**Light-up walking toy robot, remote control**

**Who and why**
- Children from three years up. They want a robot that strides, lights up, makes sounds and survives being grabbed.
- We supply store chains that sell it under their own label and reopen the price every year. Cost must hold without a redesign.

**What it does**
- An armoured humanoid that walks forward on two legs with swinging arms, on hard, dry indoor floors.
- Face, chest and both hands light up.
- The arms can also be posed by hand, and stay there.
- A stock 38 kHz infrared handset, bought separately, starts and stops it and picks the tune.

**Targets**
- Volume: 100,000 a year.
- Ex-works cost: 7 euros, without cells and handset.
- Size with arms hanging: at most 240 mm high, 190 mm wide, 110 mm deep.
- Mass: at most 450 g with cells.
- Pace: at least 2 m a minute on fresh cells.
- Stands on a 10 degree slope, facing up or down.
- Runs on 4.5 V from household cells, at least 3 hours a set.

**Safety and abuse**
- To EN 71-1 and EN IEC 62115.
- Withstands 110 N pressed on the head, 70 N pulled on a hand or a foot, and 0.34 N m twisted on an arm.
- A leg or arm held fast while it walks must break nothing.
- Gaps that open and close as it walks must not take a 5 mm rod.
- Cells are reached only with a tool, and the fastener stays with the toy.

**Upkeep**
- None, apart from changing cells.

# The design

**What the floor and the child ask of it**

At the 450 g limit the robot weighs 4.4 N. I take drag as a cautious fifth of that, 0.9 N. The harder loads come from the child: 70 N on a foot, 70 N on a hand, 110 N on the head, and a leg held while the motor runs. The walking parts can be small; the pins and the overload protection cannot.

**Shuffling instead of stepping**

A walker that lifts its feet must first lean over one of them. The feet stand 61 mm apart and I expect the centre of mass about 115 mm up, so each step would need a lean of atan(30.5/115) = 15 degrees. That looks drunk and topples easily. Driven wheels are simple, but the legs would not stride. I keep both feet on the floor and put one-way rollers in the soles. The foot pushed back locks, and the other rolls ahead.

**One motor for four limbs**

A motor for each leg would need a second driver and some way to keep the legs in step. The 7 euro aim rules that out. One size 130 motor turns a crank with two eccentrics, half a turn apart. Each has a throw of 2.5 mm and works a lever 20 mm above the hip, so the leg swings asin(2.5/20) = 7.2 degrees each way. With 77 mm from hip to ankle, a stroke is 2 × 77 × 2.5/20 = 19 mm.

The foot moves 9.6 mm per radian of crank, so pushing against 0.9 N takes 9 mN m. I allow as much again for the free foot, the arms and the pins: about 17 mN m. A crown gear of 3 to 1 and two spur stages of 3.2 would give only 0.8 × 30.7 × 0.87³ = 16 mN m. A third spur stage makes the ratio 98 to 1. The crank then has 0.8 × 98.3 × 0.87⁴ = 45 mN m at 7,000/98.3 = 71 rpm.

**A drive that lets go**

Stalled, the motor could put about twice 95 mN m on the crank. So the last gear drives the shaft through spring-loaded face teeth, meant to slip at about 95 mN m. The last gear's teeth then see 95/8 = 12 N. On module 0.5, 2.8 mm wide and with a form factor of 0.3, that is 28 MPa. Without the clutch it would double and come near the yield of acetal.

**Legs on steel pins, soles kept level**

Each leg hangs on a 4 mm pin pressed through the foot of the gearbox. A 70 N pull acts 23.3 mm out from the middle of the press seat: 70 × 23.3/6.28 = 260 MPa. A 3 mm pin would see about 615 MPa. I use 23MnB4, hardened, because soft heading wire would have little in hand.

A foot fixed to the leg would tilt 7.2 degrees and lift one roller 56.5 × sin 7.2 = 7 mm. A link inside the leg, 13 mm ahead of the hip and ankle pins, makes a parallelogram and keeps the sole level. Play in its pins will let the body nod by perhaps 2 degrees.

**Feet that grip one way**

Each foot has two rollers, 56.5 mm apart, with 12 mm TPE tyres. A pushing foot carries about 2.2 N. Bare plastic at a friction of 0.25 would hold 0.55 N, less than the drag; rubber at 0.7 holds 1.5 N. A gravity pawl on a ten-tooth ratchet needs no spring. It costs up to one tooth of roll-back, π × 12/10 = 3.8 mm a stroke.

Left to run free, the rollers would let the robot roll away when it faces down the 10 degree slope. Their axles hold back only about 0.25 × 1/6 = 4 percent of the weight, against sin 10 = 17 percent, which is 0.76 N. So each roller has a small spring in one end, which presses it with 2.5 N between the bosses of the shoe. It rubs there dry at both ends, 1.7 mm from its axis, and the four hold back 4 × 2 × 0.15 × 2.5 × 1.7/6 = 0.85 N even at a friction of 0.15. At 0.25 it is 1.4 N. The free foot then drags 0.8 N with its axles, within the 0.9 N I reckon with. As it moves at twice the robot's pace, that takes 2 × 9.6 × 0.8 = 15 mN m of the crank's 45.

**Arms that swing and can be posed**

Arm motors fail on cost too. A pin on top of each leg lever works a fork on the shoulder journal, so the arms swing with the legs. Between journal and arm sits a squeezed O-ring. An arm of about 25 g, with its middle 50 mm out, needs 12 mN m to stay up. I estimate that the ring slips at 55 mN m. A lug stops the arm 112 degrees either way, which protects the hand's wires in the hollow journal.

**Cells, lights and sound**

Walking and playing take about 0.5 A. AAA cells of about 0.9 Ah would last under 2 hours; AA cells of about 2 Ah last 4. Three AA cells lie crosswise in the back. Upright, each would need 56 mm with its contacts plus two walls, more than the 55.5 mm height of the back box.

The main board sits behind the chest and carries the chest lamp. A head board carries the visor lamps and the infrared receiver, which looks out through the visor. One lamp lights the claw, and three light the dome of the other hand. The speaker is in the back of the helmet. The slide switch under the groin works only transistor gates, so it can be small. Motor and supply use 2 A plugs, the rest 1 A. No wire enters a leg.

**Where a finger could go**

The shin's lower edge moves over the foot. In front, a guard on the instep follows an arc about the ankle, so the gap stays even. Behind, a slice of a ball of 20 mm radius on the heel fills the skirt.

**Moulding 100,000 a year**

All shells are injection moulded ABS, 1.5 mm thick in torso, head and shoes and 1.3 mm in the limbs. Most part along their length, with 2 degrees of draft on the skins. Clear parts are PC. Moving parts alternate acetal and PA6, so unlike plastics rub: gears, eccentric on lever, lever pin in fork, pawl on ratchet. Plain bores, greased in the gearbox, serve as bearings, since the toy stays dry. The hip, ankle and link pins and the crank shaft are cold headed, and the shaft then gets its clip groove and flat. Instep, link, levers, rollers and shoulder caps are the same left and right. All 40 screws are 2.3 × 8.

**Putting it together, and opening it**

Gears, crank and motor go into one case half, and the other is screwed on. Eccentrics and hip pins follow. The finished legs slide onto the pins, and a funnel in each link finds its own. The arms hang on stubs of the gearbox until the torso closes. The front shell goes on, then switch and head. Six keyed plugs go in from behind, the supply last on a loop of slack, and the back closes with six screws. The cell door swings on two hooks, and a washer keeps its screw captive.

**Check against the brief**

- **Volume:** not shown. Moulding and heading suit it, but cavities and cycle times have to be worked out.
- **Cost:** not costed; parts, tools and labour must be priced before release. One motor, shared parts, headed pins and one screw size serve it.
- **Size:** met; about 218 of 240 mm high, 165 of 190 wide and 96 of 110 deep with the arms hanging. At the ends of a stroke the feet span 84 + 2 × 9.6 = 103 mm, and the whole is about 106 deep with the arms set to hang. With the claw swung forward it is about 120, which is over 110, but only while the arms don't hang.
- **Mass:** open. The estimate of 410 g with cells is under a tenth below 450, so the mass must be summed from the model's volumes.
- **Pace:** to be tested. Without losses it is 2 × 19.25 × 71/60 = 46 mm/s, or 2.7 m a minute. A full tooth lost in every stroke leaves 2.2, and the 0.2 mm of play round the eccentric about 2.1, which is thin. The play of the crank's journals and of the hip and ankle pins brings it to 1.9, a miss. Unless the motor proves faster at its lighter load, the ratchet needs finer teeth.
- **Slope:** to be tested both ways. Facing down, it should not tip before about 16 degrees, and the springs in the rollers hold back at least 0.85 N, against 4.4 × sin 10 = 0.76 N, which is thin. Their drag costs some running time, so slope, pace and running time are to be tested with it. Facing up, I expect it to settle on its heel skids at 11 degrees and tip at about 12, which is thin too. Arms posed straight back shift the centre of mass 50 × 50/410 = 6 mm and cost 3 degrees, so it would fall. The skids must reach further back, or the lugs stop the arms sooner.
- **Running time:** 2 Ah/0.5 A = 4 hours, or 2/0.6 = 3.3 if the rollers' drag takes the motor from 0.25 A up to its rated 0.35 A; to be tested.
- **Pull, press and twist:** the hip pins hold a downward pull by calculation, at 260 MPa against a yield of about 640 if hardened to class 8.8. A downward pull on a hand puts about 35 MPa in the shoulder journal's ring groove, about half the yield of acetal. Sideways pulls, the press on the head, the twist on an arm, the shells and the screw joints are to be tested.
- **Held limbs:** to be tested. Grease may spread the clutch's slip from 70 to 130 mN m, and near the ends of a stroke the crank pushes a held leg harder before the clutch lets go. Lever and eccentric have to be worked out for that force. A held arm should slip on its ring.
- **Moving gaps:** missed between the shoes, which slide past each other 6.6 mm apart at their widest and so take the rod. The round ankle bosses are worse: they pass 3.4 mm apart, with over 10 mm open beside them at the ends of a stroke. Since a finger is at stake, the inner sides of the feet and lower shins must be reshaped before release to run flat, flush with these bosses and less than 5 mm apart, and the feet tried all round with the rod. The gaps at the shins and hips are to be tested with it, above all at the corners beside the heel guard. The model doesn't have this reshaping yet: its feet and shins still leave the open space beside the ankle bosses.
- **Cell access:** met. It takes a screwdriver, and the screw stays captive in the door, though the door itself lifts off.
- **EN 71-1 and EN IEC 62115:** to be tested as a whole.
- **Lights, sound and posing:** provided for, but the boards are drawn bare: their lamps, controller and sound chip aren't in the model yet and must be laid out. The ring's hold is to be tested.
- **Handset:** receiver planned on the head board, but not drawn yet either; range to be tested.
- **Upkeep:** none planned; wear of the plain bores and of the rollers' drag is to be tested.

design.py (build123d, millimetres) builds the pieces and their assembly, and ends with product, the parts list, where each made piece names the folder of its shop programs. Its other words: bodies: what moves as one, the first standing still; joins: how the copies of a body hold; joints: a tree, each at 0 in the pose drawn; holds_by: the pair that keeps a setting, or hand, or load; stops: copies that meet at the end of a range; loops: pins that close a linkage; couples: gears, screws, belts and cables; followers: pushed along until they touch; rolls: how it runs on the floor; cables: drawn only; order: each copy with the way it comes from, and how far; show: about six seconds of the product at work; along: threaded on before the wire is fixed; yearly: how many are made in a year; spec: the ratings, loads, sizes and flows of such a product; turn: leaves its place by turning; drives: what moves each axis; tools: tool points with their payload. Part 1 of 3:

FILE: design.py
"""Light-up walking toy robot. One motor cranks both legs, which shuffle on one-way rollers and swing the arms."""

import math
from collections import namedtuple
from functools import cache

from build123d import *


def tan(degrees):
    return math.tan(math.radians(degrees))


def polar(centre, radius, degrees):
    return centre[0] + radius * math.cos(math.radians(degrees)), centre[1] + radius * math.sin(math.radians(degrees))


def bearing(a, b):
    return math.degrees(math.atan2(b[1] - a[1], b[0] - a[0]))


# ---------------------------------------------------------------- moulding and screws
WALL, LIMB_WALL, RIB = 1.5, 1.3, 1.2
SKIN_DRAFT, END_DRAFT, DRAFT, PIN_DRAFT = 2, 1.2, 1, 0.6
PLAY, PRESS, GLUE = 0.1, 0.06, 0.04
RUN, PIN_RUN = 0.15, 0.12  # running fits, on the diameter; the closer one is for the pins of gears and legs
PIN_PRESS = 0.04  # less for steel pins in ABS, which would crack; a knurl holds them
TALL = 42  # higher than any shell
CORE_REACH = 7  # a core pin is at most so many diameters long
SCREW_D, SCREW_HEAD, SCREW_LENGTH = 2.3, (4.4, 1.9), 8  # tapping screws
PILOT, CLEAR, NUT_BOSS = 1.8, 2.6, 4.6
WELL, WELL_BOSS, SPIGOT, SEAT = 4.8, 7.2, 1, 2.6

# ---------------------------------------------------------------- axes; all run across the robot, and are given as (y, z)
LEG_X = 30.5
HIP, ANKLE = (4, 98), (4, 21)
LEG_LENGTH = HIP[1] - ANKLE[1]
LINK_AHEAD, LINK_GRIP = 13, 8  # the parallel link that keeps the sole level, and the seat of its pin
LINK_TOP, LINK_FOOT = (HIP[0] - LINK_AHEAD, HIP[1]), (ANKLE[0] - LINK_AHEAD, ANKLE[1])
SHOULDER = (0, 168.5)
UPPER_TILT, ELBOW_BEND = 14, 30
ELBOW = (64, -31)  # out from the middle, and along the upper arm
HEAD_Y = -4
FORK = 23.5  # from the shoulder to the leg lever's pin
LEVER_PIN = polar(SHOULDER, FORK, -90 - UPPER_TILT)
LEVER_WAY, LEVER_LENGTH = bearing(HIP, LEVER_PIN), math.dist(HIP, LEVER_PIN)
CRANK_ABOVE, THROW = 20, 2.5
CRANK = polar(HIP, CRANK_ABOVE, LEVER_WAY)
HIP_SWING = math.degrees(math.asin(THROW / CRANK_ABOVE))
ARM_SWING = (-11.5, 15)
HIP_D, PIVOT_D, AXLE_D = 4, 3, 2
HIP_PIN, ANKLE_PIN, LINK_PIN, ROLLER_AXLE, GEAR_PIN = 70, 48, 30, 20, 16  # lengths

# Rows of the sculpted bodies: (place along, from, to, depth of the front or outer half, depth of the back or inner half, fullness[, crest]).
FRONT, BACK = OUTER, INNER = 0, 1

# ---------------------------------------------------------------- leg, in (y, z)
THIGH = ((68, -12, 10, 8, 9.5, 2.8), (72, -14.5, 11, 9, 12.8, 3), (75, -17.5, 14, 10.6, 15.2, 3.4), (80, -18, 15, 10.6, 15.5, 3.4), (92, -17.5, 16, 9, 15.6, 3.3),
         (102, -17, 16, 7.2, 15.5, 3.2), (106, -14.5, 15, 5.5, 14.8, 3), (108, -4, 11, 3, 12, 2.6))
SHIN = ((20, -20, 30, 21, 21, 2.4), (29, -20.5, 31, 21.3, 21.3, 2.4), (42, -20, 29.5, 19.8, 19.8, 2.3), (54, -21.5, 21, 16.3, 17, 2.3), (65, -22, 10.5, 13, 14, 2.3),
        (70.5, -19, 8, 10.6, 11.6, 2.3))
TONGUE = ((30, -32.5, -6, 11, 11, 5), (36, -31.7, -6, 10.7, 10.7, 5), (42, -27, -6, 9.8, 9.8, 5), (45.5, -19, -6, 8, 8, 5))
TIER_STEP, TIER_DROP = 0.6, 10
TIER = ((-30, 47.5), (-21, 55.5, 10), (-13, 59.5, 12), (2, 58, 40), (40, 52))
SKIRT = ((-40, 35.5), (-21, 33.3), (-9, 26.5), (17, 26), (40, 27.5))
THIGH_PLATE = ((-13, 102.5, 2), (-13, 88, 2), (10, 88, 2), (11, 102.5, 2))
KNEE = (1.5, 68)
KNEE_DISC = ((7.5, 0), (7.2, 12.5), (5.6, 14.8), (4.6, 14.8), (4.3, 14), (2.8, 14), (2.4, 14.6))
EAR_RIM, EAR_R = 18.5, 15.3
ANKLE_EAR = ((EAR_R, EAR_RIM), (EAR_R - 0.2, 23), (EAR_R - 1.3, 25), (9.8, 28.6), (8.2, 28.8), (7.6, 27.6), (3, 28))
ANKLE_EAR_ROOM = ((EAR_R - 1.6, 10), (EAR_R - 1.9, 23), (9.8, 26.1))
LEG_SCREWS = ((-14, 52), (23, 39), (7, 81))
HUB_SCREW, HUB_R, HUB_SMALL_R, HUB_FLOOR = 7, 3.6, 2.6, 12.5  # the socket for the lever's hub
HUB_LOW = polar(HIP, -HUB_SCREW, LEVER_WAY)
LINK_BAR = ((-2.8, 0), (2.8, 0), (7.3, 24, 20), (7.3, 54, 20), (2.8, LEG_LENGTH), (-2.8, LEG_LENGTH), (-0.7, 54, 20), (-0.7, 24, 20))  # bowed to pass the knee
LINK_HALF, LINK_WEB, LINK_FLANGE = 2.8, 2.4, 1.6  # its H section
LINK_EYE, LINK_EYE_HALF, LINK_FUNNEL = 4, 4.5, 1.3  # its top eye
LINK_RISE = LINK_AHEAD * THROW / CRANK_ABOVE + 0.3  # that eye has so much room up and down in the thigh

# ---------------------------------------------------------------- foot, in (y, z)
SOLE = 1.2
SHOE = ((-50.6, 9.8, 13.8, 2, 2, 2, 11.5), (-50, 7.4, 17.4, 6, 6, (2.2, 2), 11), (-48.3, 5, 21.7, 10.8, 10.8, (2.6, 2), 10), (-44, 2.8, 26.5, 16.5, 16.5, (3, 2), 9),
        (-35, 1.5, 29, 22.5, 22.5, (4, 2), 8), (-20, SOLE, 29.5, 26.2, 26.2, (5, 2), 7), (0, SOLE, 29, 27.2, 27.2, (5, 2), 7), (16, SOLE, 27.5, 26.6, 26.6, (5, 2.1), 7),
        (26, 1.5, 25.1, 23.4, 23.4, (4.5, 2.3), 7.5), (31.5, 2.5, 21.2, 16, 16, (3.5, 2.4), 8), (33.5, 5, 16.5, 6, 6, (3, 2.4), 9))
RIM_Z = 6.5
SHOE_RIM = ((-49.7, 40), (-40.5, 22.5, 20), (-36, 16.3, 8), (-22.5, 11), (-21.3, RIM_Z), (12, RIM_Z), (18, 11, 6), (21, 19, 10), (21.8, 40))
INSTEP = ((-47, -13, 13, 16.7, 0, 2.2), (-44, -16.2, 16.2, 19.7, 0, 2.2), (-35, -22.2, 22.2, 22.2, 0, 2.1), (-20, -25.9, 25.9, 22.7, 0, 2), (0, -26.9, 26.9, 22.2, 0, 2.1),
          (16, -26.3, 26.3, 20.7, 0, 2.1), (26, -23.1, 23.1, 18.7, 0, 2.3))
CHEEK = 15  # the instep's flat sides, between the ankle bosses
CHEEK_PAD = 3.2  # their thickness round the two pins
ANKLE_HUMP = ((-19, -6, 6, 24, 0, 3), (-16, -10, 10, 27.5, 0, 3.2), (-10, -12.5, 12.5, 29.5, 0, 3.5), (-1, -13, 13, 30, 0, 3.5), (6, -13, 13, 30, 0, 3.5), (14, -12.5, 12.5, 28, 0, 3),
              (20, -8, 8, 20, 0, 2.5))  # closes the gap under the shin
GUARD_R, GUARD_BACK, GUARD_CORNER = 35.6, -6, 5  # the finger guard inside the shin's tongue; its front is an arc about the ankle
GUARD = ((26, 8.4), (31.5, 8), (36.5, 7.3))  # height, half width
HEEL_GUARD_AT, HEEL_GUARD_R, HEEL_GUARD_Z = (9, 22), 20, (18, 31)  # the finger guard inside the back of the shin's skirt
HEEL_SKID, SKID_HALF = ((25, 0.5), (32, 0.5, 0.8), (32.4, 5.5), (25, 5.5)), 10  # clear of the floor until the robot rocks back
SCOOP = ((-15, 36), (-13.5, 17, 8), (-8.5, 7.5, 8), (-5, 0), (32, 0), (32, 36))
SHOE_SCREWS = ((-42, 17), (26.5, 18.5))
SOLE_SCREWS, SOLE_SEAT, SOLE_BAR = (-19.5, 8.2), 3.5, 5.1
TYRE_D, TYRE_WIDTH, TYRE_STRETCH, ROLLER_D = 12, 5.3, 0.035, 8.4
ROLLERS = ((-35, TYRE_D / 2), (21.5, TYRE_D / 2))
RATCHET_TEETH, RATCHET_TIP, RATCHET_ROOT, RATCHET_WIDTH = 10, 5.2, 4.3, 3.2
ROLLER_HALF = RATCHET_WIDTH / 2 + TYRE_WIDTH
ROLLER_BOSS = ROLLER_HALF + 0.3  # the shoe's bosses begin so far from the foot's middle
DRAG_WIRE, DRAG_D, DRAG_COILS, DRAG_FREE, DRAG_LENGTH = 0.35, 3.8, 4, 6.7, 4  # the spring in each roller's left end, which holds it back on a slope
PAWL_AT, PAWL_WAYS = 8.8, (19, 40)  # how far its pivot lies from the axle, and which way at toe and heel
PAWL_WIDTH, PAWL_HUB, PAWL_TAIL, PAWL_BITE, PAWL_LIFT = 2.6, 1.9, 4.8, 42.5, 34
PAWLS = tuple(polar(at, PAWL_AT, way) for at, way in zip(ROLLERS, PAWL_WAYS))

# ---------------------------------------------------------------- torso, in (x, z)
TRUNK = ((117, -22.5, 22.5, 27.5, 18.5, 2.5), (123, -23.5, 23.5, 28.5, 19, 2.4), (128, -26.5, 26.5, 30, 20, 2.5), (135, -31, 31, 31.5, 21, 2.75), (144, -33.8, 33.8, 32.5, 22, 2.8),
         (154, -34.5, 34.5, 32, 22, 2.8), (164, -34.5, 34.5, 30, 22, 2.8), (170, -33, 33, 26.5, 22, 2.8), (175, -32, 32, 20.5, 21, 2.7), (179, -30.5, 30.5, 12, 19, 2.6),
         (180.3, -29, 29, 7, 17, 2.6))
CHEST_PROUD = 0.9
CHEST_PLATE = ((0, 124), (6, 124), (14, 128.5, 20), (25, 139, 20), (30, 148, 6), (40, 153), (40, 195), (0, 195))
CHEST_POCKET = ((5, 124.5), (14, 129), (22, 137), (22, 146.5), (31, 153.5), (31, 162.5), (8, 162.5), (12.5, 153), (12.5, 144), (5, 137))  # behind that plate
FLANK_SCOOP = ((22.5, 139, 1.5), (24, 146, 4), (33, 153.5), (36, 153.5), (36, 148), (27, 138, 4))
PANEL = ((0, 133.5), (3.3, 133.5), (3.3, 145), (6, 157), (9, 167), (19.6, 171), (29.5, 176), (29.5, 198), (0, 198))
PANEL_NECK = ((170, -17.2, 17.2, 23.7, 0, 2.3), (176, -16.8, 16.8, 22.7, 0, 2.3), (184, -20.5, 20.5, 19.5, 0, 2.7))
PANEL_BACK, PANEL_PEGS = 7, ((-4, 164), (4, 164))
LENS_Z, LENS_R, LENS_RING = 149, 8.9, 11.8
LENS_SEAT, LENS_FLANGE = 28.5, 1.6
LENS_TOP, LENS_BALL = 7.5, 11.9  # its height over the seat, and its radius
DIMPLES, DIMPLE_DEPTH = ((18.3, 165.3, 2), (23.3, 167.4, 2.4), (27.8, 169.3, 2.8)), 0.8  # x, z, radius
NECK_BASE = ((170, -17, 17, 23.5, 0, 2.3), (176, -16.5, 16.5, 22.5, 0, 2.3), (180.2, -14.5, 14.5, 19, 0, 2.5))
SOCKET = ((13.5, 27), (16.4, 29.5), (17.6, 32.5), (18, 36.3), (17.4, 37), (4, 37.8))
SOCKET_ROOM = ((12.3, 28), (15.2, 30.5), (16.2, 33), (16.4, 35.3), (4, 36.1))
BELT = ((110, -27.5, 27.5, 30, 22, 2.6), (115.5, -27, 27, 29.8, 22, 2.6), (121.8, -25, 25, 29.5, 20.5, 2.5))
BELT_BAND, BELT_PROUD = (109, 115.5), 0.8
BUCKLE, BUCKLE_FRONT = ((0, 106.8), (3.4, 107.4, 3), (7.8, 113, 9), (8.9, 119, 3), (6.6, 121.5, 1.5), (0, 121.5)), 32.8
GROIN = ((81.5, ((11, 0), (10.7, 8), (6, 11.5), (0, 12.5))), (86.5, ((14, 0), (13.7, 15.5), (7.5, 20), (0, 22.5))), (92, ((14, 0), (13.6, 19), (8.5, 24), (0, 29.5))),
         (101, ((14, 0), (13.6, 21), (12.3, 28.6), (0, 30))), (110.6, ((14, 0), (13.6, 21), (12.3, 29.1), (0, 30.5))), (116, ((14, 0), (13.6, 21), (12.3, 27.6), (0, 28.7))))
SEAT_SHARE = 0.65  # the back of the groin is that much as deep as its front
COLLAR = ((176, -30.5, 30.5, 0, 24, 3), (183, -29, 29, 0, 22.5, 3), (188, -26.5, 26.5, 0, 20, 3))
COLLAR_ROOM = ((180, -26, 26, 0, 20, 3), (185, -25.2, 25.2, 0, 19, 3), (190, -23.2, 23.2, 0, 17, 3))
COLLAR_WING = ((178.8, 26.2, 30, 6.8), (182.5, 25.7, 29.1, 4.6), (188, 24.1, 26.5, 3))  # the collar's ends, in front of the seam: z, from, to, depth
PACK, PACK_BACK = ((0, 126), (24.5, 126, 2), (30.3, 131.5, 2), (30.3, 181.5, 2), (0, 181.5)), 28.4
SHOULDER_SCREWS = tuple((s * 33, SHOULDER[1] + up) for s in (-1, 1) for up in (-11.3, 11.3))  # one under and one over each shoulder bearing
BELT_SCREWS, BELT_SCREW_LEVEL = ((-18.5, 116), (18.5, 116)), 12  # their bosses meet so far in front of the seam
WIRE_NOTCH = (175, 12)  # the wires of head and motor cross the front's bearing ribs above this height, to this depth
NECK_HALF, NECK_DEPTH = 9, 7.5

# ---------------------------------------------------------------- supply and boards
CELL_D, CELL_LENGTH, CELL_PITCH = 14.3, 50.3, 14.8  # IEC R6 (AA)
BAY_HALF, BAY_LOW, BAY_FLOOR = 28, 133, 12
CELLS = tuple(BAY_LOW + (k + 0.5) * CELL_PITCH for k in range(3))
BAY_TOP, CELL_Y = BAY_LOW + 3 * CELL_PITCH, BAY_FLOOR + CELL_D / 2
CONTACT_SLOT, CONTACT_WIDTH, CONTACT_DIMPLE = 1, 11, 1.8
DOOR_SEAT, DOOR_SCREW, DOOR_HOOKS = PACK_BACK - WALL, (0, 130.4), (-15, 15)
HOOK_DROP, HOOK_REACH, HOOK_HALF = 1.3, 1.1, 5
KEEPER, KEEPER_TRAVEL = (4.6, 0.5), 1  # the retaining washer of the door's screw, and how far it rises before it lifts the door
DOOR_CUP = SCREW_HEAD[1] + RIB + KEEPER[1] + KEEPER_TRAVEL - WALL  # how far the cup of that screw stands out behind the door
SWITCH_Z, SWITCH_BODY, SWITCH_TRAVEL = GROIN[0][0] + WALL + 0.1, (8.6, 3.7, 3.7), 2  # SS-12D00, under the groin
BOARD_T = 1.2
BOARD_SIZE, BOARD_CORNER, BOARD_Z, BOARD_FRONT, BOARD_SCREWS = (49, 23), 0.5, 150, 22, 14.5
# Top-entry JST sockets on the main board's ends, which face the open back beside the gearbox: side of the robot, z, series, ways
SOCKET_X = 21
SOCKETS = {"Supply": (-1, 142.2, "PH", 2), "Claw": (-1, 148.6, "SH", 2), "Head": (-1, 156.4, "SH", 6), "Switch": (1, 142.5, "SH", 2), "Dome": (1, 149.6, "SH", 4), "Motor": (1, 157.2, "PH", 2)}
Series = namedtuple("Series", "pitch ends width high mated amps")  # ends: what a socket is longer than its row of pins
JST = {"PH": Series(2, 3.9, 4.5, 6, 8, 2), "SH": Series(1, 3, 2.9, 4.25, 6.3, 1)}
SOCKET_WALL, SOCKET_FLOOR, PLUG_KEY, PLUG_GRIP = 0.5, 1.1, 1.2, 0.02
PAD_PITCH = 3.6
HEAD_BOARD_SIZE, HEAD_BOARD_CORNER, HEAD_BOARD_SCREWS, HEAD_BOARD_PADS = (34, 12), 2.5, 14, -4
DOME_BOARD_D, DOME_BOARD_FLAT, DOME_BOARD_AT = 24, 11, -35.5

# ---------------------------------------------------------------- head, in (x, z)
HELMET = ((180.6, -16, 16, 21, 11.5, 2.6), (182.5, -18.6, 18.6, 22.5, 14.5, 2.6), (189, -20.3, 20.3, 23, 18, 2.5), (197, -20.7, 20.7, 22, 19.2, 2.4), (205, -18.8, 18.8, 18.7, 17.5, 2.25),
          (211.3, -14.2, 14.2, 13.5, 13.2, 2.1), (215.5, -8.2, 8.2, 7.8, 7.8, 2), (217, -2.5, 2.5, 2.5, 2.5, 2))
VISOR = ((0, 206.2), (3, 206.2), (3.3, 208), (7.8, 208), (9.6, 206.4), (17.3, 199.8, 1), (13.7, 188.5, 2), (9, 186.8, 6), (4.4, 186.8), (2.6, 191.3), (0, 191.3))
VISOR_FLANGE, VISOR_BACK = ((0, 188), (3.2, 188), (3.2, 185.3), (25, 185.3), (25, 209.4), (0, 209.4)), 5
VISOR_FIELD = ((0, 204.9), (9.1, 204.9), (15.7, 199.3), (12.7, 189.6), (8.8, 188.1), (5.3, 188.1), (3.5, 192.6), (0, 192.6))  # a bead runs round it
VISOR_FLUTES = (-10, -7, -4, 4, 7, 10)  # the visor's fine inner texture
BROW, BROW_PROUD = ((0, 210.5), (7.8, 210.5), (10.6, 207.6), (18.3, 201.6), (25, 197), (25, 222), (0, 222)), 0.9
CREST, CREST_PROUD = ((0, 210.9), (8, 210.9), (10.9, 207.9), (12.3, 206.8), (13.7, 213), (13.7, 223), (0, 223)), 1.3  # the raised band over the crown
BROW_TAB = (-2.8, 2.8, 206.4, 209.8)
NOSE = ((182, ((4.5, 0), (4.2, 21), (2.6, 25.2))), (191, ((2.5, 0), (2.2, 22.5), (1.6, 23.8))))
EAR_Z, EAR = 192.5, ((6.8, 16), (6.6, 21.5), (5.1, 22.9), (0, 23))
EAR_RECESS, EAR_ROOM = ((3.7, 22.2), (4.6, 52)), ((5, 17), (4.2, 20.6), (0, 20.9))
HELMET_SCREWS = ((0, 212.6), (0, 185))
NECK_FLANGE = (176.8, 178.4)
SPEAKER_Z, SPEAKER_D, SPEAKER_T, SPEAKER_FACE = 199, 20, 4, 12.5
SPEAKER_SLOTS = ((-4.8, 4), (-1.6, 6), (1.6, 6), (4.8, 4))

# ---------------------------------------------------------------- arms: x from the robot's middle, and the place along the limb
ARM_FACE = 38.2
PAULDRON = ((39, -18, 17, 17, 17, 2.1, -1), (43.5, -19.5, 18, 17.3, 17.3, 2.1, -1), (50, -18.5, 17.5, 16, 16, 2.1, -1), (56.5, -12, 15, 12.5, 12.5, 2.1, 1), (60.5, -5, 12, 8, 8, 2, 3),
            (62.3, 1, 8, 3, 3, 2, 4.5))
ARMOUR, ARMOUR_PROUD = ((ARM_FACE, -25), (46.5, -25), (50, -9, 20), (54, -1, 8), (59.5, 2.5, 8), (70, 1), (70, 25), (ARM_FACE, 25)), 0.9
CAP = ((41, 30), (42, 7, 6), (47.5, 1.5, 4), (53.5, 5, 10), (57.5, 10.5, 10), (68, 15), (68, 30))
CAP_BORDER = 1.3
CAP_PEGS = (46, 52.5)
UPPER_ARM = ((-37, 58.5, 69.5, 5, 5, 2), (-31, 56.5, 71, 7.3, 7.3, 2.2), (-20, 53, 67.5, 7.3, 7.3, 2.2), (-10, 48, 63.5, 8, 8, 2.2), (-2, 46, 60, 8, 8, 2.2), (3, 47, 57, 6, 6, 2))
ARM_SCREWS = ((45.6, -11.5), (53, 7))
JOURNAL_D, JOURNAL_BORE, JOURNAL_COLLAR, JOURNAL_FLANGE = 10, 5.4, (34.1, 35.7), (41, 43.6)  # the collar lies in the torso, the flange in the arm
RING_BORE, RING_CORD, RING_SQUEEZE = 7.5, 2, 0.15  # the O-ring that holds the arm on its journal by friction
RING_X, RING_SEAT = JOURNAL_FLANGE[1] + 1.2, RING_BORE + PLAY
JOURNAL_TIP_D, JOURNAL_END, TIP_BEARING = 9, 50.4, (48.2, 50)  # the arm's second bearing, beyond the ring
WIRE_SLOT = 1.2  # along the journal
PILOT_STUB = (4.3, 19)  # on each side of the gearbox, carries the arm until the torso is closed: diameter, end
LUG_TIP, LUG_SHELF, ARM_REACH = 13, 6.8, 112  # the lug on the flange meets a shelf in the arm after so many degrees
WIRE_SLEEVE, SLEEVE_AT, SLEEVE_GRIP = (3.5, 1.8, 6), -35.7, 3  # outside, bore, length
ELBOW_HEX, ELBOW_HALF = 6, 11.3
FOREARM = ((-40, -13.8, 13.8, 13.8, 13.8, 2), (-33, -14.5, 14.5, 14.5, 14.5, 2.1), (-21, -16, 16, 16.3, 16.3, 2.2), (-8, -15.5, 15.5, 15.8, 15, 2.2), (1, -13, 13, 13, 12, 2.2),
           (5, -10, 10, 10.5, 8.5, 2.2))
ELBOW_OPENING = ((-2, -8.2, 8.2, 8, 10, 2.4), (2, -9.4, 7.6, 10.3, 7.8, 2.5), (7, -11.8, 6.6, 13.4, 4.9, 2.5))
DOME_CUFF = ((14.3, -37), (15.2, -37.8), (15.2, -41.6), (14.3, -42.4), (10, -42.5))
CUFF_STUD_AT, CUFF_STUD = -39.4, ((2.7, 14.2), (2.6, 15.9), (2, 16.4))
BRACER, BRACER_PROUD = ((0, -30), (20, -30), (20, 9), (9, 9), (7.5, -0.5), (0, -0.5)), 0.4  # the left forearm's armour ends above the wrist, and is notched at the elbow
CLAW_CUFF = ((13.5, -37.2), (15, -37.5), (16, -38.3), (16.4, -39.5), (16.1, -40.8), (15.2, -41.7), (14, -42), (8, -42.2))
BUTTON_AT, BUTTON = -16.5, ((4.8, 13), (4.5, 17.6), (3.8, 18.3), (0, 18.35))
GUN_DECK = ((-4, ((5, 0), (4.6, 14), (3.8, 15.6))), (-21.5, ((6.6, 0), (6.2, 15), (5.2, 18.6))), (-23.5, ((6.4, 0), (6, 15), (5.1, 17.2))), (-37.4, ((6.4, 0), (6, 13), (5.2, 15.4))))
GUN_BLOCK = ((-26, ((4.5, 0), (4.3, 16), (3.4, 19.6))), (-35.5, ((5, 0), (4.8, 14), (3.8, 18.2))))
CLAW_PLATE = ((0, -15.5), (5, -15.5), (9, -19), (9, -34), (0, -34))
ELBOW_PLATE, ELBOW_PROUD = ((0, -5), (9.5, -5, 2), (8, -35, 2), (0, -35)), 1.2
FOREARM_SCREWS = ((-7, -12), (7, -25))
DOME_R, DOME_AT, DOME_FLANGE = 12.7, -45.2, (-40.6, -39.2)
LENSLETS, LENSLET_STEP, LENSLET_T = (1, 6, 12, 18), 20, 2  # how many in each ring, degrees from ring to ring, thickness
WRIST_HEX, WRIST_FLANGE, WRIST_NECK, CLAW_LAMP = 19, 22, (-42.3, -39.7), -33
CLAW = ((-8.5, -45), (-12.5, -48), (-18.3, -56), (-18.3, -66), (-15, -73), (-9.2, -75.2, 1.8), (-6.4, -71, 1.8), (-11.3, -65.3), (-11.3, -59.5), (-6.5, -55), (-1.5, -55), (3, -59.5), (3, -64),
        (-2.5, -69.5, 1.8), (2.5, -74.2, 1.8), (7.3, -71.5), (10.5, -63), (11, -54), (9, -47.5), (7.8, -45))
CLAW_HALF, CLAW_BACK = 6, 4.2
CLAW_JOINTS = (((-17.3, -57), (-12.3, -59.8), (-12.3, -64.3), (-17.3, -64.8)), ((-16.9, -66.3), (-12.2, -65.9), (-8.6, -70.8), (-10, -73.5), (-14.3, -72)),
               ((4, -59.5), (9.9, -55), (9.5, -62.2), (4, -63.3)), ((4, -64.8), (9.1, -63.7), (6.5, -70.7), (2.7, -72.6), (-0.3, -69.6)))

# ---------------------------------------------------------------- gearbox, in (y, z)
MODULE, PINION_TEETH, WHEEL_TEETH, CROWN_TEETH, SHIFT, BACKLASH = 0.5, 10, 32, 30, 0.3, 0.06
GEAR_CENTRES = MODULE * (PINION_TEETH + WHEEL_TEETH) / 2
THIRD = polar(CRANK, GEAR_CENTRES, 205)
SECOND = polar(THIRD, GEAR_CENTRES, 112)
CROWN = polar(SECOND, GEAR_CENTRES, 42)
RATIO = CROWN_TEETH / PINION_TEETH * (WHEEL_TEETH / PINION_TEETH) ** 3
MOTOR_RPM, MOTOR_TORQUE, MESH_EFFICIENCY, SLIP_TORQUE = 7000, 0.0008, 0.87, 0.095
MOTOR_D, MOTOR_FLATS, MOTOR_LENGTH, MOTOR_SHAFT, MOTOR_TABS, MOTOR_NOSE = 20, 15, 25, 9.5, 7, 6  # size 130
MOTOR_FACE = CROWN[1] + 5.2 + MOTOR_SHAFT
CASE_HALF, CASE_ROOM, CASE_FOOT, GEAR_ROOM = 9.1, 7.6, 4.5, 9.1
CASE_SCREWS = ((-18.4, 135.4), (7.6, 127.9), (1.5, 104.2))
# Where each gear lies across the robot: (wheel from, to), (pinion from, to)
CROWN_X, SECOND_X, THIRD_X = ((-4.6, -3.35), (-3.35, 0.8)), ((-1.4, 0), (0, 7)), ((5.3, 7), (0.6, 5.3))
CROWN_HUB, THIRD_HUB, GEAR_HUB, GEAR_POST, BORE_LEAD = 7, -0.3, 3.6, 3.8, 1
GEAR_FLOAT, CROWN_FLOAT = 0.15, 0.05
CROWN_TOOTH, CROWN_TOOTH_HIGH = ((7.1, 0.86, 0.36), (7.7, 1.2, 0.33), (8.25, 1.3, 0.26)), 1.25  # radius, width at root, width at tip
CRANK_GEAR_X, CLUTCH_FACE, CLUTCH_BACK, CLUTCH_R = (1.1, 3.9), 2.6, 4.1, 5.2  # the clutch lies in a recess of the crank gear
CLUTCH_TEETH, CLUTCH_RISE, CLUTCH_TOOTH = 8, 0.5, (15.5, 6.2)  # half angles at root and tip, for flanks of 36 degrees
SHAFT_D, SHAFT_FLAT, SHAFT_END, SHAFT_COLLAR = 3, 1, 11.2, (4.6, 0.6)  # a D shaft; its flat lies so far from the axis
SLEEVE_D, CRANK_JOURNAL, ECCENTRIC_D = 5, 5.6, 11  # the disc covers the whole of its hub
ECCENTRIC_X = (7.6, 9.25, 12)  # hub's end, disc from, to
SPRING_WIRE, SPRING_D, SPRING_COILS, SPRING_FREE, SPRING_SEAT = 0.7, 7, 4, 12.7, -6.1
SPRING_WASHER, CLIP = (3.2, 7, 0.5), (2.3, 6, 0.6)  # bore, outside, thickness: ISO 7089 M3 and DIN 6799 2.3
CLIP_X, CLIP_PLAY = SPRING_SEAT - SPRING_WASHER[2] - CLIP[2], 0.05
LEVER_X, FORK_X, LEVER_PIN_D, LEVER_FRAME, FORK_TINE = (9.4, 11.8), (12.4, 14.9), 5, 4.5, 4.5
FORK_TIP = FORK + 6.5  # the pin's middle goes out to 27.0 at the end of the swing

# ---------------------------------------------------------------- shaping tools
# A shell half is drawn with its parting on the XY plane, and leaves its core along +Z.
# skin: its outside; room: what the core takes away; holes: what the cavity's steel takes away;
# pegs: what stands out past the parting; slides: recesses that side cores form, as (solid, way out).
Form = namedtuple("Form", "skin room holes pegs slides", defaults=((), (), ()))


def flowing(rows, count):
    """Rows at even steps, on curves that pass through the given ones and never overshoot them."""
    steps = [math.hypot(b[0] - a[0], max(abs(q - p) for p, q in zip(a[1:4], b[1:4]))) for a, b in zip(rows, rows[1:])]
    rates = [[(q - p) / h for p, q in zip(a, b)] for a, b, h in zip(rows, rows[1:], steps)]
    slopes = [rates[0], *([2 * p * q / (p + q) if p * q > 0 else 0 for p, q in zip(a, b)] for a, b in zip(rates, rates[1:])), rates[-1]]
    out = []
    for i in range(count):
        s, k = i * sum(steps) / (count - 1), 0
        while k < len(steps) - 1 and s > steps[k]:
            s, k = s - steps[k], k + 1
        t, h = s / steps[k], steps[k]
        out.append([(1 + 2 * t) * (1 - t) ** 2 * a + t * (1 - t) ** 2 * h * p + t * t * (3 - 2 * t) * b + t * t * (t - 1) * h * q
                    for a, b, p, q in zip(rows[k], rows[k + 1], slopes[k], slopes[k + 1])])
    return out


def inset(rows, wall, open_ends):
    """The rows of a surface that lies a wall's thickness further in (further out, if negative)."""
    first = rows[0][0] + (-1 if open_ends[0] else wall)
    last = rows[-1][0] - (-1 if open_ends[1] else wall)
    out = []
    for row in rows[::4]:
        at = first + (row[0] - rows[0][0]) * (last - first) / (rows[-1][0] - rows[0][0])
        seen = min(max(at, rows[0][0] - abs(wall) * 0.999), rows[-1][0] + abs(wall) * 0.999)
        near = [(r, math.copysign(math.sqrt(wall**2 - (r[0] - seen) ** 2), wall)) for r in rows if abs(r[0] - seen) < abs(wall)]
        inner, outer = (min, max) if wall > 0 else (max, min)
        low, high, deep = outer(r[1] + d for r, d in near), inner(r[2] - d for r, d in near), inner(r[3] - d for r, d in near)
        if high - low > 2 and deep > 1:
            out.append([at, low, high, deep, *min(near, key=lambda n: abs(n[0][0] - seen))[0][4:]])
    return out


@cache
def body(rows, side=0, wall=0, along="Y", open_ends=(False, False), room=False, sections=20):
    """Half a smooth solid on the parting plane. A row is (place along, from, to, depth of side 0, depth of side 1, fullness[, crest]):
    fullness 2 is an ellipse and 5 nearly square, a pair if the two edges differ; crest is where the depth is greatest.
    With wall, the surface that much further in; a room reaches past the parting and past open ends."""
    rows = [(*r[:3], r[3 + side], *(r[5] if isinstance(r[5], tuple) else (r[5], r[5])), (r[6] - r[1]) / (r[2] - r[1]) if len(r) > 6 else 0.5) for r in rows]
    if wall:
        rows = inset(flowing(rows, 801), wall, open_ends)
    wires, base = [], -1 if room else 0
    for i, (at, low, high, deep, *fullness, share) in enumerate(flowing(rows, sections)):
        crest, lean = low + share * (high - low), tan(SKIN_DRAFT)
        k0, k1 = ((2 ** (-1 / n) - 0.5) / 0.375 for n in fullness)
        d0, d1 = (min(lean * k * deep, 0.2 * reach) for k, reach in ((k0, crest - low), (k1, high - crest)))
        poles = [(low, base), (low + d0, k0 * deep), (crest - k0 * (crest - low - d0), deep), (crest, deep),
                 (crest + k1 * (high - crest - d1), deep), (high - d1, k1 * deep), (high, base)]
        tilt = tan(END_DRAFT) * (1 - 2 * i / (sections - 1))
        points = [(a, at + tilt * z, z) if along == "Y" else (at + tilt * z, a, z) for a, z in poles]
        wires.append(Wire([Edge.make_bspline(points, [0] * 4 + [1] * 3 + [2] * 4, 3), Edge.make_line(points[-1], points[0])]))
    return Solid.make_loft(wires)


def hollow(rows, side=0, wall=WALL, **more):
    return body(rows, side, wall, room=True, **more)


def outline(corners, z=0, shrink=0):
    """A polygon at height z, its sides moved in by shrink; a corner (x, y, r) is rounded."""
    points = [Vector(c[0], c[1], z) for c in corners]
    turn = math.copysign(1, sum(a.cross(b).Z for a, b in zip(points, points[1:] + points[:1])))
    runs = []
    for i, corner in enumerate(corners):
        a, b = (points[i] - points[i - 1]).normalized(), (points[(i + 1) % len(points)] - points[i]).normalized()
        inward = Vector(0, 0, turn).cross(a + b) / (1 + a.dot(b))
        tip, convex = points[i] + inward * shrink, math.copysign(1, a.cross(b).Z * turn)
        if len(corner) == 2:
            runs.append([tip])
            continue
        radius = max(corner[2] - shrink * convex, 0.2)
        reach, centre = radius * tan(a.get_angle(b) / 2), tip + inward * radius * convex
        runs.append([tip - a * reach, centre + (tip - centre).normalized() * radius, tip + b * reach])
    edges = []
    for run, following in zip(runs, runs[1:] + runs[:1]):
        if len(run) == 3:
            edges.append(Edge.make_three_point_arc(*run))
        edges.append(Edge.make_line(run[-1], following[0]))
    return Wire(edges)


def prism(corners, z0, z1, draft=DRAFT, grow=0):
    """The polygon, grown by grow, at z0, and drawn to z1; it narrows on its way by the draft."""
    if not draft:
        return Solid.extrude(Face(outline(corners, z0, -grow)), (0, 0, z1 - z0))
    return Solid.make_loft([outline(corners, z0, -grow), outline(corners, z1, abs(z1 - z0) * tan(draft) - grow)], ruled=True)


def rib(corners, tip):
    """A rib that hangs from a shell's wall down to tip."""
    return prism(corners, tip, TALL, -PIN_DRAFT)


def plate(rows, side, proud, corners, **more):
    """An armour plate: the surface raised by proud, within the polygon."""
    return body(rows, side, -proud, **more) & prism(corners, -1, TALL)


def behind_plate(rows, side, wall, proud, corners, **more):
    """The room behind such a plate, which keeps the wall even there."""
    return hollow(rows, side, wall - proud, **more) & prism(corners, -2, TALL, grow=-WALL)


def oblong(x0, x1, y0, y1, radius=None):
    return [(x, y, radius) if radius else (x, y) for x, y in ((x0, y0), (x1, y0), (x1, y1), (x0, y1))]


def both_sides(corners):
    """A polygon from its right half."""
    return [*corners, *((-c[0], *c[1:]) for c in corners[::-1] if c[0])]


def turned(profile, at=(0, 0), axis="Z", ring=False):
    """A round solid from (radius, place along its axis) pairs. The axis is Z through the point at, or X or Y on the parting."""
    points = dict.fromkeys(profile if ring else [(0, profile[0][1]), *profile, (0, profile[-1][1])])
    solid = Solid.revolve(Face(Wire.make_polygon([(r, 0, z) for r, z in points])), 360, Axis.Z)
    return Pos(*at) * {"Z": Rot(0, 0, 37), "X": Rot(0, 90, 0), "Y": Rot(-90, 0, 0) * Rot(0, 0, 90)}[axis] * solid


def post(at, diameter, z0, z1, draft=PIN_DRAFT):
    """A round post of that diameter at z0, which widens toward z1 by the draft."""
    return turned([(diameter / 2, z0), (diameter / 2 + abs(z1 - z0) * tan(draft), z1)], at)


def tube(at, outer, bore, tip, deep=4, step=0, root=TALL):
    """A boss that hangs from a shell's wall down to tip. Its bore has a lead-in, has its size at deep, and is cored on behind a step."""
    def radius(z):
        return bore / 2 + (tip + deep - z) * tan(PIN_DRAFT)

    end = min(tip + CORE_REACH * bore, root)
    inside = [(radius(tip) + 0.2, tip), (radius(tip + 0.3), tip + 0.3)]
    if step:
        inside += [(bore / 2, tip + deep), (bore / 2 - step, tip + deep)]
    inside += [(radius(end) - step, end), *([(0, end), (0, root)] if end < root else [])]
    return turned([*inside, (outer / 2 + (root - tip) * tan(PIN_DRAFT), root), (outer / 2, tip)], at, ring=True)


def nut_boss(at, level=0):
    """The boss that a screw cuts its thread in. Its tip is a spigot, which enters the other half's well boss."""
    return tube(at, NUT_BOSS, PILOT, level - SPIGOT)


def spigot(at):
    return tube(at, NUT_BOSS, PILOT, -SPIGOT, root=0)


def well_boss(at, level=0, root=TALL):
    outer = WELL_BOSS / 2
    return turned([(0, level + SPIGOT), (WELL / 2, level + SPIGOT), (WELL / 2, level), (outer, level), (outer + (root - level) * tan(PIN_DRAFT), root)], at)


def well(at, level=0):
    return turned([(CLEAR / 2, level + SPIGOT / 2), (CLEAR / 2, level + SEAT), (WELL / 2, level + SEAT), (WELL / 2 + (TALL - level - SEAT) * tan(PIN_DRAFT), TALL)], at)


def screwed(skin, room, places, wells, holes=(), pegs=(), slides=()):
    """The form of a half with its screw bosses: wells in the one half, nut bosses in the other."""
    if wells:
        return Form(skin, room - [well_boss(at) for at in places], [*holes, *map(well, places)], pegs, slides)
    return Form(skin, room - [nut_boss(at) for at in places], holes, [*pegs, *map(spigot, places)], slides)


def half_turned(profile, at, axis):
    """The half of such a solid about X or Y that lies on the parting."""
    points = dict.fromkeys([(0, profile[0][1]), *profile, (0, profile[-1][1])])
    flat = Wire.make_polygon([(at[0] + s, at[1] + r, 0) if axis == "X" else (at[0] - r, at[1] + s, 0) for r, s in points])
    return Solid.revolve(Face(flat), 180, Axis((*at, 0), (1, 0, 0) if axis == "X" else (0, 1, 0)))


def across(corners, axis, start, end):
    """A polygon (place across, height) drawn along X or Y."""
    plane = Plane.YZ if axis == "X" else Plane.XZ
    sign = 1 if axis == "X" else -1
    return plane * Solid.extrude(Face(outline(corners, sign * start)), (0, 0, sign * (end - start)))


def flipped(profile):
    return [(r, -s) for r, s in profile]


def hexagon(corners, turn=0):
    return [polar((0, 0), corners / 2, turn + 60 * k) for k in range(6)]


def stadium(a, b, radius_a, radius_b):
    """The outline round two circles."""
    way, lean = bearing(a, b), math.degrees(math.asin((radius_a - radius_b) / math.dist(a, b)))
    back, front = [polar(a, radius_a, way + t) for t in (90 - lean, 180, lean - 90)], [polar(b, radius_b, way + t) for t in (lean - 90, 0, 90 - lean)]
    return Face(Wire([Edge.make_three_point_arc(*back), Edge.make_line(back[2], front[0]), Edge.make_three_point_arc(*front), Edge.make_line(front[2], back[0])]))


def lobe(a, b, radius_a, radius_b, z0, z1, draft=PIN_DRAFT):
    """That outline at z0, drawn to z1; it narrows on its way by the draft."""
    less = abs(z1 - z0) * tan(draft)
    return Solid.make_loft([Pos(0, 0, z) * stadium(a, b, radius_a - d, radius_b - d).outer_wire() for z, d in ((z0, 0), (z1, less))], ruled=True)


def shell(form):
    with BuildPart() as part:
        add(form.skin)
        add([form.room, *form.holes, *(solid for solid, _ in form.slides)], mode=Mode.SUBTRACT)
        if form.pegs:
            add(form.pegs)
    return part.part


def mirrored(piece):
    with BuildPart() as part:
        add(piece.mirror(Plane.YZ), clean=False)
    return part.part


# ---------------------------------------------------------------- legs
def below(line, floor=-5, drop=0):
    """The polygon under a line."""
    return [*((c[0], c[1] - drop, *c[2:]) for c in line), (line[-1][0], floor), (line[0][0], floor)]


def eye_pocket():
    """Ribs round the link's top eye, which leave it only the travel of a step."""
    (y, z), wide, high, tip = LINK_TOP, LINK_EYE + 0.4, LINK_EYE + LINK_RISE, LINK_HALF + 0.3
    frame = rib(oblong(y - 12, y + wide + RIB, z - high - RIB, z + high + 6), tip) - prism(oblong(y - 14, y + wide, z - high, z + high), tip - 1, TALL + 1, PIN_DRAFT)
    return [frame, rib(oblong(y - 12, y - wide, z - WALL / 2, z + WALL / 2), tip)]


@cache
def leg_form(side):
    """Thigh, knee and shin are one shell. The inner half has the screw wells, the socket for the lever, and the pocket that holds the link's eye in line with its pin."""
    skirt, open_foot = below(SKIRT), (True, False)
    with BuildPart() as skin:
        add(body(SHIN, side))
        for tier in (1, 2):
            add(plate(SHIN, side, tier * TIER_STEP, below(TIER, drop=(tier - 1) * TIER_DROP)))
        add(body(TONGUE, side))
        add(prism(skirt, -1, TALL), mode=Mode.SUBTRACT)
        add(body(THIGH, side))
        if side == OUTER:
            add(plate(THIGH, side, 1.2, THIGH_PLATE))
        add([turned(KNEE_DISC, KNEE), turned(ANKLE_EAR, ANKLE), post(ANKLE, 5.6, CHEEK + 2 * PLAY, EAR_RIM)])
    with BuildPart() as room:
        add(hollow(SHIN, side, LIMB_WALL, open_ends=open_foot))
        for tier in (1, 2):
            add(behind_plate(SHIN, side, LIMB_WALL, tier * TIER_STEP, below(TIER, SHIN[1][0] - tier / 2, (tier - 1) * TIER_DROP), open_ends=open_foot))
        add(hollow(TONGUE, side, open_ends=open_foot))
        add(hollow(THIGH, side, LIMB_WALL, open_ends=open_foot))
        add([turned([(5.9, -1), (5.6, 11.3), (4.4, 12.6)], KNEE), turned(ANKLE_EAR_ROOM, ANKLE)])
        add(prism(skirt, -1, EAR_RIM))
        add(tube(ANKLE, 5.6, PIVOT_D + PIN_RUN, CHEEK + 2 * PLAY, ANKLE_PIN / 2 - CHEEK), mode=Mode.SUBTRACT)
        if side == OUTER:
            add(tube(HIP, HIP_D + 2.6, HIP_D + PIN_RUN, 0, HIP_PIN / 2 - LEG_X), mode=Mode.SUBTRACT)
        else:
            add(lobe(HIP, HUB_LOW, HUB_R + 1.3, HUB_SMALL_R + 1.3, HUB_FLOOR - WALL, TALL, -PIN_DRAFT), mode=Mode.SUBTRACT)
            add(eye_pocket(), mode=Mode.SUBTRACT)
    holes = []
    if side == INNER:
        socket = lobe(HIP, HUB_LOW, HUB_R + PLAY / 2, HUB_SMALL_R + PLAY / 2, HUB_FLOOR, TALL, -PIN_DRAFT)
        bores = [post(at, d, HUB_FLOOR - 2, HUB_FLOOR + 1, 0) for at, d in ((HIP, HIP_D + PIN_RUN), (HUB_LOW, CLEAR))]
        window = lobe(polar(LINK_TOP, LINK_RISE, -90), polar(LINK_TOP, LINK_RISE, 90), HIP_D / 2 + 0.5, HIP_D / 2 + 0.5, 10, TALL, -PIN_DRAFT)
        holes = [socket + bores, window]
    return screwed(skin.part, room.part, LEG_SCREWS, side == INNER, holes)


@cache
def make_left_leg_outer():
    return shell(leg_form(OUTER))


@cache
def make_right_leg_inner():
    return shell(leg_form(INNER))


def make_right_leg_outer():
    return mirrored(make_left_leg_outer())


def make_left_leg_inner():
    return mirrored(make_right_leg_inner())


def make_leg_link():
    """Runs inside the leg beside its axis, and so keeps the sole level. A funnel on each side of its top eye leads the hip pin in."""
    top = (0, LEG_LENGTH)
    with BuildPart() as link:
        add([prism(LINK_BAR, 0, way * LINK_HALF, PIN_DRAFT) for way in (1, -1)])
        add([prism(LINK_BAR, way * LINK_WEB / 2, way * (LINK_HALF + 1), -DRAFT, -LINK_FLANGE) for way in (1, -1)], mode=Mode.SUBTRACT)
        for at, radius, half in (((0, 0), 3.3, CHEEK - CHEEK_PAD - 0.5), (top, LINK_EYE, LINK_EYE_HALF)):
            add(turned([(radius - half * tan(PIN_DRAFT), -half), (radius, 0), (radius - half * tan(PIN_DRAFT), half)], at))
        grip, relief, seat = (PIVOT_D - PIN_PRESS) / 2, PIVOT_D / 2 + 0.3, LINK_GRIP / 2
        add(turned([(relief, -CHEEK), (grip + 0.15, -seat - 0.5), (grip, -seat), (grip, seat), (grip + 0.15, seat + 0.5), (relief, CHEEK)]), mode=Mode.SUBTRACT)
        funnel = [((HIP_D + PIN_RUN) / 2, LINK_EYE_HALF - 1.8), ((HIP_D + PIN_RUN) / 2 + LINK_FUNNEL, LINK_EYE_HALF)]
        add(turned([*flipped(funnel[::-1]), *funnel], top), mode=Mode.SUBTRACT)
    return link.part


# ---------------------------------------------------------------- feet
def above_rim():
    """What lies above the shoe's rim, on one side of its seam."""
    return prism(SHOE_RIM, 0, TALL, PIN_DRAFT)


def heel_guard(wall=0):
    """A slice of a ball on the heel. The skirt's edge slides over it, so no gap opens and shuts there. With wall, the room inside it."""
    low, top = HEEL_GUARD_Z
    ball = Pos(*HEEL_GUARD_AT) * Rot(0, 0, 180) * Solid.make_sphere(HEEL_GUARD_R - wall)
    return ball & prism(oblong(HEEL_GUARD_AT[0], SHOE[-1][0], low, top - wall), 0, CHEEK - wall)


@cache
def shoe_form(side):
    """Toe cap, sole, and heel with its skid and guard. The two halves trap the rollers and pawls, and two screws hold the instep on them."""
    with BuildPart() as room:
        add(hollow(SHOE, side, along="X"))
        add(heel_guard(LIMB_WALL))
        for (y, z), pawl in zip(ROLLERS, PAWLS):
            add(rib(oblong(y - RIB / 2, y + RIB / 2, 0, z - AXLE_D / 2 - 0.6), ROLLER_HALF + 1), mode=Mode.SUBTRACT)
            add(tube((y, z), 4.2, AXLE_D + RUN, ROLLER_BOSS, ROLLER_AXLE / 2 - ROLLER_HALF, 0.15), mode=Mode.SUBTRACT)
            add(tube(pawl, 4.2, AXLE_D + 2 * PLAY, PAWL_WIDTH / 2 + 0.2, 3), mode=Mode.SUBTRACT)
        if side == INNER:  # a web ties the heel pawl's boss to the screw well over it
            y, z = PAWLS[1]
            add(rib(oblong(y - 1.5, y + 0.5, z + 1.6, SHOE_SCREWS[1][1] - WELL / 2), PAWL_WIDTH / 2 + 0.7), mode=Mode.SUBTRACT)
        for y in SOLE_SCREWS:
            add(rib(oblong(y - 3.4, y + 3.4, 0, SOLE_BAR), -2), mode=Mode.SUBTRACT)
            add(turned([(WELL / 2, 0), (WELL / 2, SOLE_SEAT), (CLEAR / 2, SOLE_SEAT), (CLEAR / 2, SOLE_BAR + 1)], (y, 0), "Y"))
        add([prism(oblong(y - TYRE_D / 2 - 0.5, y + TYRE_D / 2 + 0.5, -1, z), -1, ROLLER_HALF + 0.25) for y, z in ROLLERS])
        add(above_rim())
    return screwed(body(SHOE, side, along="X") + prism(HEEL_SKID, 0, SKID_HALF) + heel_guard(), room.part, SHOE_SCREWS, side == INNER)


@cache
def make_left_shoe_outer():
    return shell(shoe_form(OUTER))


@cache
def make_right_shoe_inner():
    return shell(shoe_form(INNER))


def make_right_shoe_outer():
    return mirrored(make_left_shoe_outer())


def make_left_shoe_inner():
    return mirrored(make_right_shoe_inner())


def sideways(solid):
    """A solid drawn in (y, z), stood up on both sides of the foot's middle."""
    return [Plane.YZ * solid, (Plane.YZ * solid).mirror(Plane.YZ)]


@cache
def instep_parting():
    left, right = sideways(above_rim())
    return left + right


def finger_guard(wall=0):
    """The tongue's edge slides over its front, so no gap opens and shuts there. With wall, the room inside it."""
    wires = []
    for k, (z, half) in enumerate(GUARD):
        z -= 0 if k == 1 else wall
        front = ANKLE[0] - math.sqrt(GUARD_R**2 - (z - ANKLE[1]) ** 2)
        wires.append(outline(oblong(-half, half, front, GUARD_BACK - k / 2, GUARD_CORNER), z, wall))
    return Solid.make_loft(wires, ruled=True)

@cache
def instep_form():
    """The red top of the foot. The ankle pin is pressed through its cheeks and the link's pin runs in them, in holes that side cores form."""
    lift = Pos(0, 0, RIM_Z - 1)
    rows = tuple((*r[:3], r[3] + 1, *r[4:]) for r in INSTEP)
    with BuildPart() as skin:
        add(lift * body(rows))
        add(lift * body(ANKLE_HUMP))
        add(finger_guard())
        add(sideways(prism(SCOOP, 0, TALL, 0) & across([(0, CHEEK + 0.3), (36, CHEEK - 0.3), (36, TALL), (0, TALL)], "X", -40, 40)), mode=Mode.SUBTRACT)
        add(instep_parting(), mode=Mode.INTERSECT)
    with BuildPart() as room:
        add(lift * hollow(rows, wall=LIMB_WALL, open_ends=(True, True)))
        add(lift * hollow(ANKLE_HUMP, wall=LIMB_WALL))
        add(finger_guard(LIMB_WALL))
        add(sideways(prism(SCOOP, 0, TALL, 0, LIMB_WALL) & across([(-5, CHEEK + 0.4 - LIMB_WALL), (40, CHEEK - 0.4 - LIMB_WALL), (40, TALL), (-5, TALL)], "X", -40, 40)), mode=Mode.SUBTRACT)
        add([rib(oblong(s * (CHEEK - CHEEK_PAD), s * (CHEEK - 1), LINK_FOOT[0] - 7, ANKLE[0] + 3.5), ANKLE[1] - 3.5) for s in (1, -1)], mode=Mode.SUBTRACT)
        add([post((0, y), NUT_BOSS, RIM_Z - 3, TALL) for y in SOLE_SCREWS], mode=Mode.SUBTRACT)
        add([post((0, y), PILOT, RIM_Z - 3, SOLE_SEAT + SCREW_LENGTH + 1, 0) for y in SOLE_SCREWS])
        add(prism(oblong(-LINK_EYE_HALF - 0.5, LINK_EYE_HALF + 0.5, LINK_FOOT[0] - 4.8, LINK_FOOT[0] + 8.5, 1), 26, 38))
    pins = [sideways(post(at, PIVOT_D + fit, CHEEK - CHEEK_PAD - 1, TALL, 0)) for at, fit in ((ANKLE, -PIN_PRESS), (LINK_FOOT, PIN_RUN))]
    cores = [post((0, y), 2.2, SOLE_SEAT + SCREW_LENGTH + 2, TALL) for y in SOLE_SCREWS]
    feet = [tube((0, y), NUT_BOSS, PILOT, SOLE_BAR + PLAY / 2, root=RIM_Z + 0.5) for y in SOLE_SCREWS]
    return Form(skin.part, room.part, cores, feet, [(pair[k], way) for pair in pins for k, way in enumerate(("+X", "-X"))])


def make_instep():
    return shell(instep_form())


def make_roller():
    """A ratchet between two tyre seats. One end takes the drag spring, and the other has a hub that rubs on the shoe's boss."""
    pitch = 360 / RATCHET_TEETH
    teeth = [polar((0, 0), radius, PAWL_BITE + 8 + k * pitch + turn) for k in range(RATCHET_TEETH) for radius, turn in ((RATCHET_TIP, -4), (RATCHET_TIP, 0), (RATCHET_ROOT, pitch - 10), (RATCHET_ROOT, pitch - 4))]
    with BuildPart() as roller:
        with BuildSketch():
            Polygon(*teeth, align=None)
        extrude(amount=RATCHET_WIDTH / 2, both=True)
        edge, seat = ROLLER_HALF, ROLLER_D / 2
        add(turned([(seat - 0.4, -edge), (seat - 0.05, 0.4 - edge), (seat, -RATCHET_WIDTH / 2), (seat, RATCHET_WIDTH / 2), (seat - 0.05, edge - 0.4), (seat - 0.4, edge)]))
        add(post((0, 0), 5.2, PLAY - ROLLER_BOSS, 0))
        add(post((0, 0), DRAG_D + 0.4, ROLLER_BOSS - DRAG_LENGTH, edge + 1), mode=Mode.SUBTRACT)
        Cylinder((AXLE_D + RUN) / 2, TALL, mode=Mode.SUBTRACT)
    return roller.part


def make_tyre():
    bore, tread = ROLLER_D / 2 * (1 - TYRE_STRETCH), TYRE_D / 2
    with BuildPart() as tyre:
        add(turned([(bore, 0), (tread - 0.4, 0), (tread, 0.4), (tread, TYRE_WIDTH - 0.4), (tread - 0.4, TYRE_WIDTH), (bore, TYRE_WIDTH)], ring=True))
    return tyre.part


def make_roller_spring():
    """It presses its roller with 2.5 N between the shoe's bosses, so that the robot doesn't roll away down a slope."""
    with BuildPart() as spring:
        with BuildSketch():
            Circle(DRAG_D / 2)
            Circle(DRAG_D / 2 - DRAG_WIRE, mode=Mode.SUBTRACT)
        extrude(amount=DRAG_LENGTH)
    return spring.part


def make_pawl():
    """Lies on the ratchet by its weight, and a tooth that turns back draws it in. Its tail keeps it from falling over when the robot is upturned."""
    arm = [polar((-PAWL_AT, 0), radius, PAWL_BITE + turn) for radius, turn in ((6.6, -1), (RATCHET_ROOT + 0.05, 0), (RATCHET_ROOT + 0.15, -6), (5.9, -28))]
    tail = [polar((0, 0), PAWL_TAIL, way) for way in (-115, -100)]
    with BuildPart() as pawl:
        with BuildSketch():
            Circle(PAWL_HUB)
            Polygon((0.5, 1.7), *arm, (-1.3, -0.2), *tail, (0.7, -1.4), align=None)
        extrude(amount=PAWL_WIDTH / 2, both=True)
        add(turned([(AXLE_D / 2 - 0.3, -4.5), (AXLE_D / 2, -4.2), (AXLE_D / 2, 4.2), (AXLE_D / 2 - 0.3, 4.5)]))
    return pawl.part


# ---------------------------------------------------------------- torso
def facets(rings, wall=0, share=1):
    """Half a solid of flat facets through rings of (place along Y, corners of its right half). With wall, the room inside it."""
    wires = []
    for k, (y, corners) in enumerate(rings):
        end = (k == 0) - (k == len(rings) - 1)
        if rings[0][0] > rings[-1][0]:
            end = -end
        half = [(max(x - wall, 0.4) if x else 0, z * share - wall * (1.2 if z else 0.7)) for x, z in corners]
        wires.append(Wire.make_polygon([(x, y + end * (wall + z * tan(END_DRAFT)), z) for x, z in both_sides(half)]))
    return Solid.make_loft(wires, ruled=True)


def torso_shell(side):
    """What the torso's front and back have in common: trunk, belt, groin, and the sockets of the shoulders."""
    share = SEAT_SHARE if side == BACK else 1
    with BuildPart() as skin:
        add(body(TRUNK, side))
        add(body(BELT, side))
        add(plate(BELT, side, BELT_PROUD, oblong(-40, 40, *BELT_BAND)))
        add(facets(GROIN, share=share))
        add([half_turned(profile, SHOULDER, "X") for profile in (SOCKET, flipped(SOCKET))])
    with BuildPart() as room:
        add(hollow(TRUNK, side, open_ends=(True, False)))
        add(hollow(BELT, side))
        add(facets(GROIN, WALL, share))
        add([turned(profile, SHOULDER, "X") for profile in (SOCKET_ROOM, flipped(SOCKET_ROOM))])
    return skin.part, room.part


def shoulder_bearings(under):
    """The ribs that bear the journals' inner ends, reaching that far under their axis, and the bores."""
    inner = FORK_X[1] + 0.4
    ribs = [rib(oblong(s * inner, s * (inner + RIB), SHOULDER[1] - under, 182), -2) for s in (1, -1)]
    bores = [turned([(JOURNAL_D / 2 + PLAY, s * 14), (JOURNAL_D / 2 + PLAY, s * 40)], SHOULDER, "X") for s in (1, -1)]
    return ribs, bores


def shoulder_ties():
    """Ribs that tie the bosses of the shoulder screws to the sockets' end walls."""
    return [rib(oblong(x, x + math.copysign(4, x), z - 1.9, z + 1.9), 0.5) - post((x, z), PILOT + 1, -1, TALL + 1, 0) for x, z in SHOULDER_SCREWS]


def collar_wings():
    rings = [[(x, z - deep * tan(SKIN_DRAFT), deep) for x, deep in ((a, 0), (b, 0), (b - 0.4, depth), (a + 0.4, depth))] for z, a, b, depth in COLLAR_WING]
    wing = Solid.make_loft([Wire.make_polygon(ring) for ring in rings], ruled=True)
    return [wing, wing.mirror(Plane.YZ)]


def cradle(depth, tip):
    """A rib that holds the gearbox round its motor."""
    return rib(oblong(-11.6, 11.6, 164, 164 + RIB), tip) - prism(oblong(-CASE_HALF - PLAY, CASE_HALF + PLAY, 160, 170), tip - 1, depth, 0)


def neck_opening(depth):
    return prism(oblong(-NECK_HALF - PLAY, NECK_HALF + PLAY, 175, 184), -1, depth + PLAY, PIN_DRAFT, 0.1)


def gearbox_step(depth):
    """A shelf under the gearbox's foot, and a stop that reaches it from the wall."""
    foot = HIP[1] - CASE_FOOT - PLAY
    return [rib(oblong(-4.5, 4.5, foot - RIB - 0.2, foot - 0.1), -2), rib(oblong(-RIB / 2, RIB / 2, foot - 0.6, HIP[1] - 0.8), depth + PLAY)]


def switch_seat():
    """Two ribs that hold the switch by its corners, then its pocket and the slot for its knob."""
    length, width, high = SWITCH_BODY
    ribs = [rib(oblong(s * 3.5, s * 5.3, SWITCH_Z - 2, SWITCH_Z + high + RIB), -2) for s in (1, -1)]
    pocket = prism(oblong(-length / 2, length / 2, SWITCH_Z, SWITCH_Z + high), -1, width / 2 + 0.05, 0, 0.05)
    return ribs, [pocket, prism(oblong(-1.4 - SWITCH_TRAVEL / 2, 1.4 + SWITCH_TRAVEL / 2, SWITCH_Z - 3, SWITCH_Z + 1), -1, 1.3, 0)]
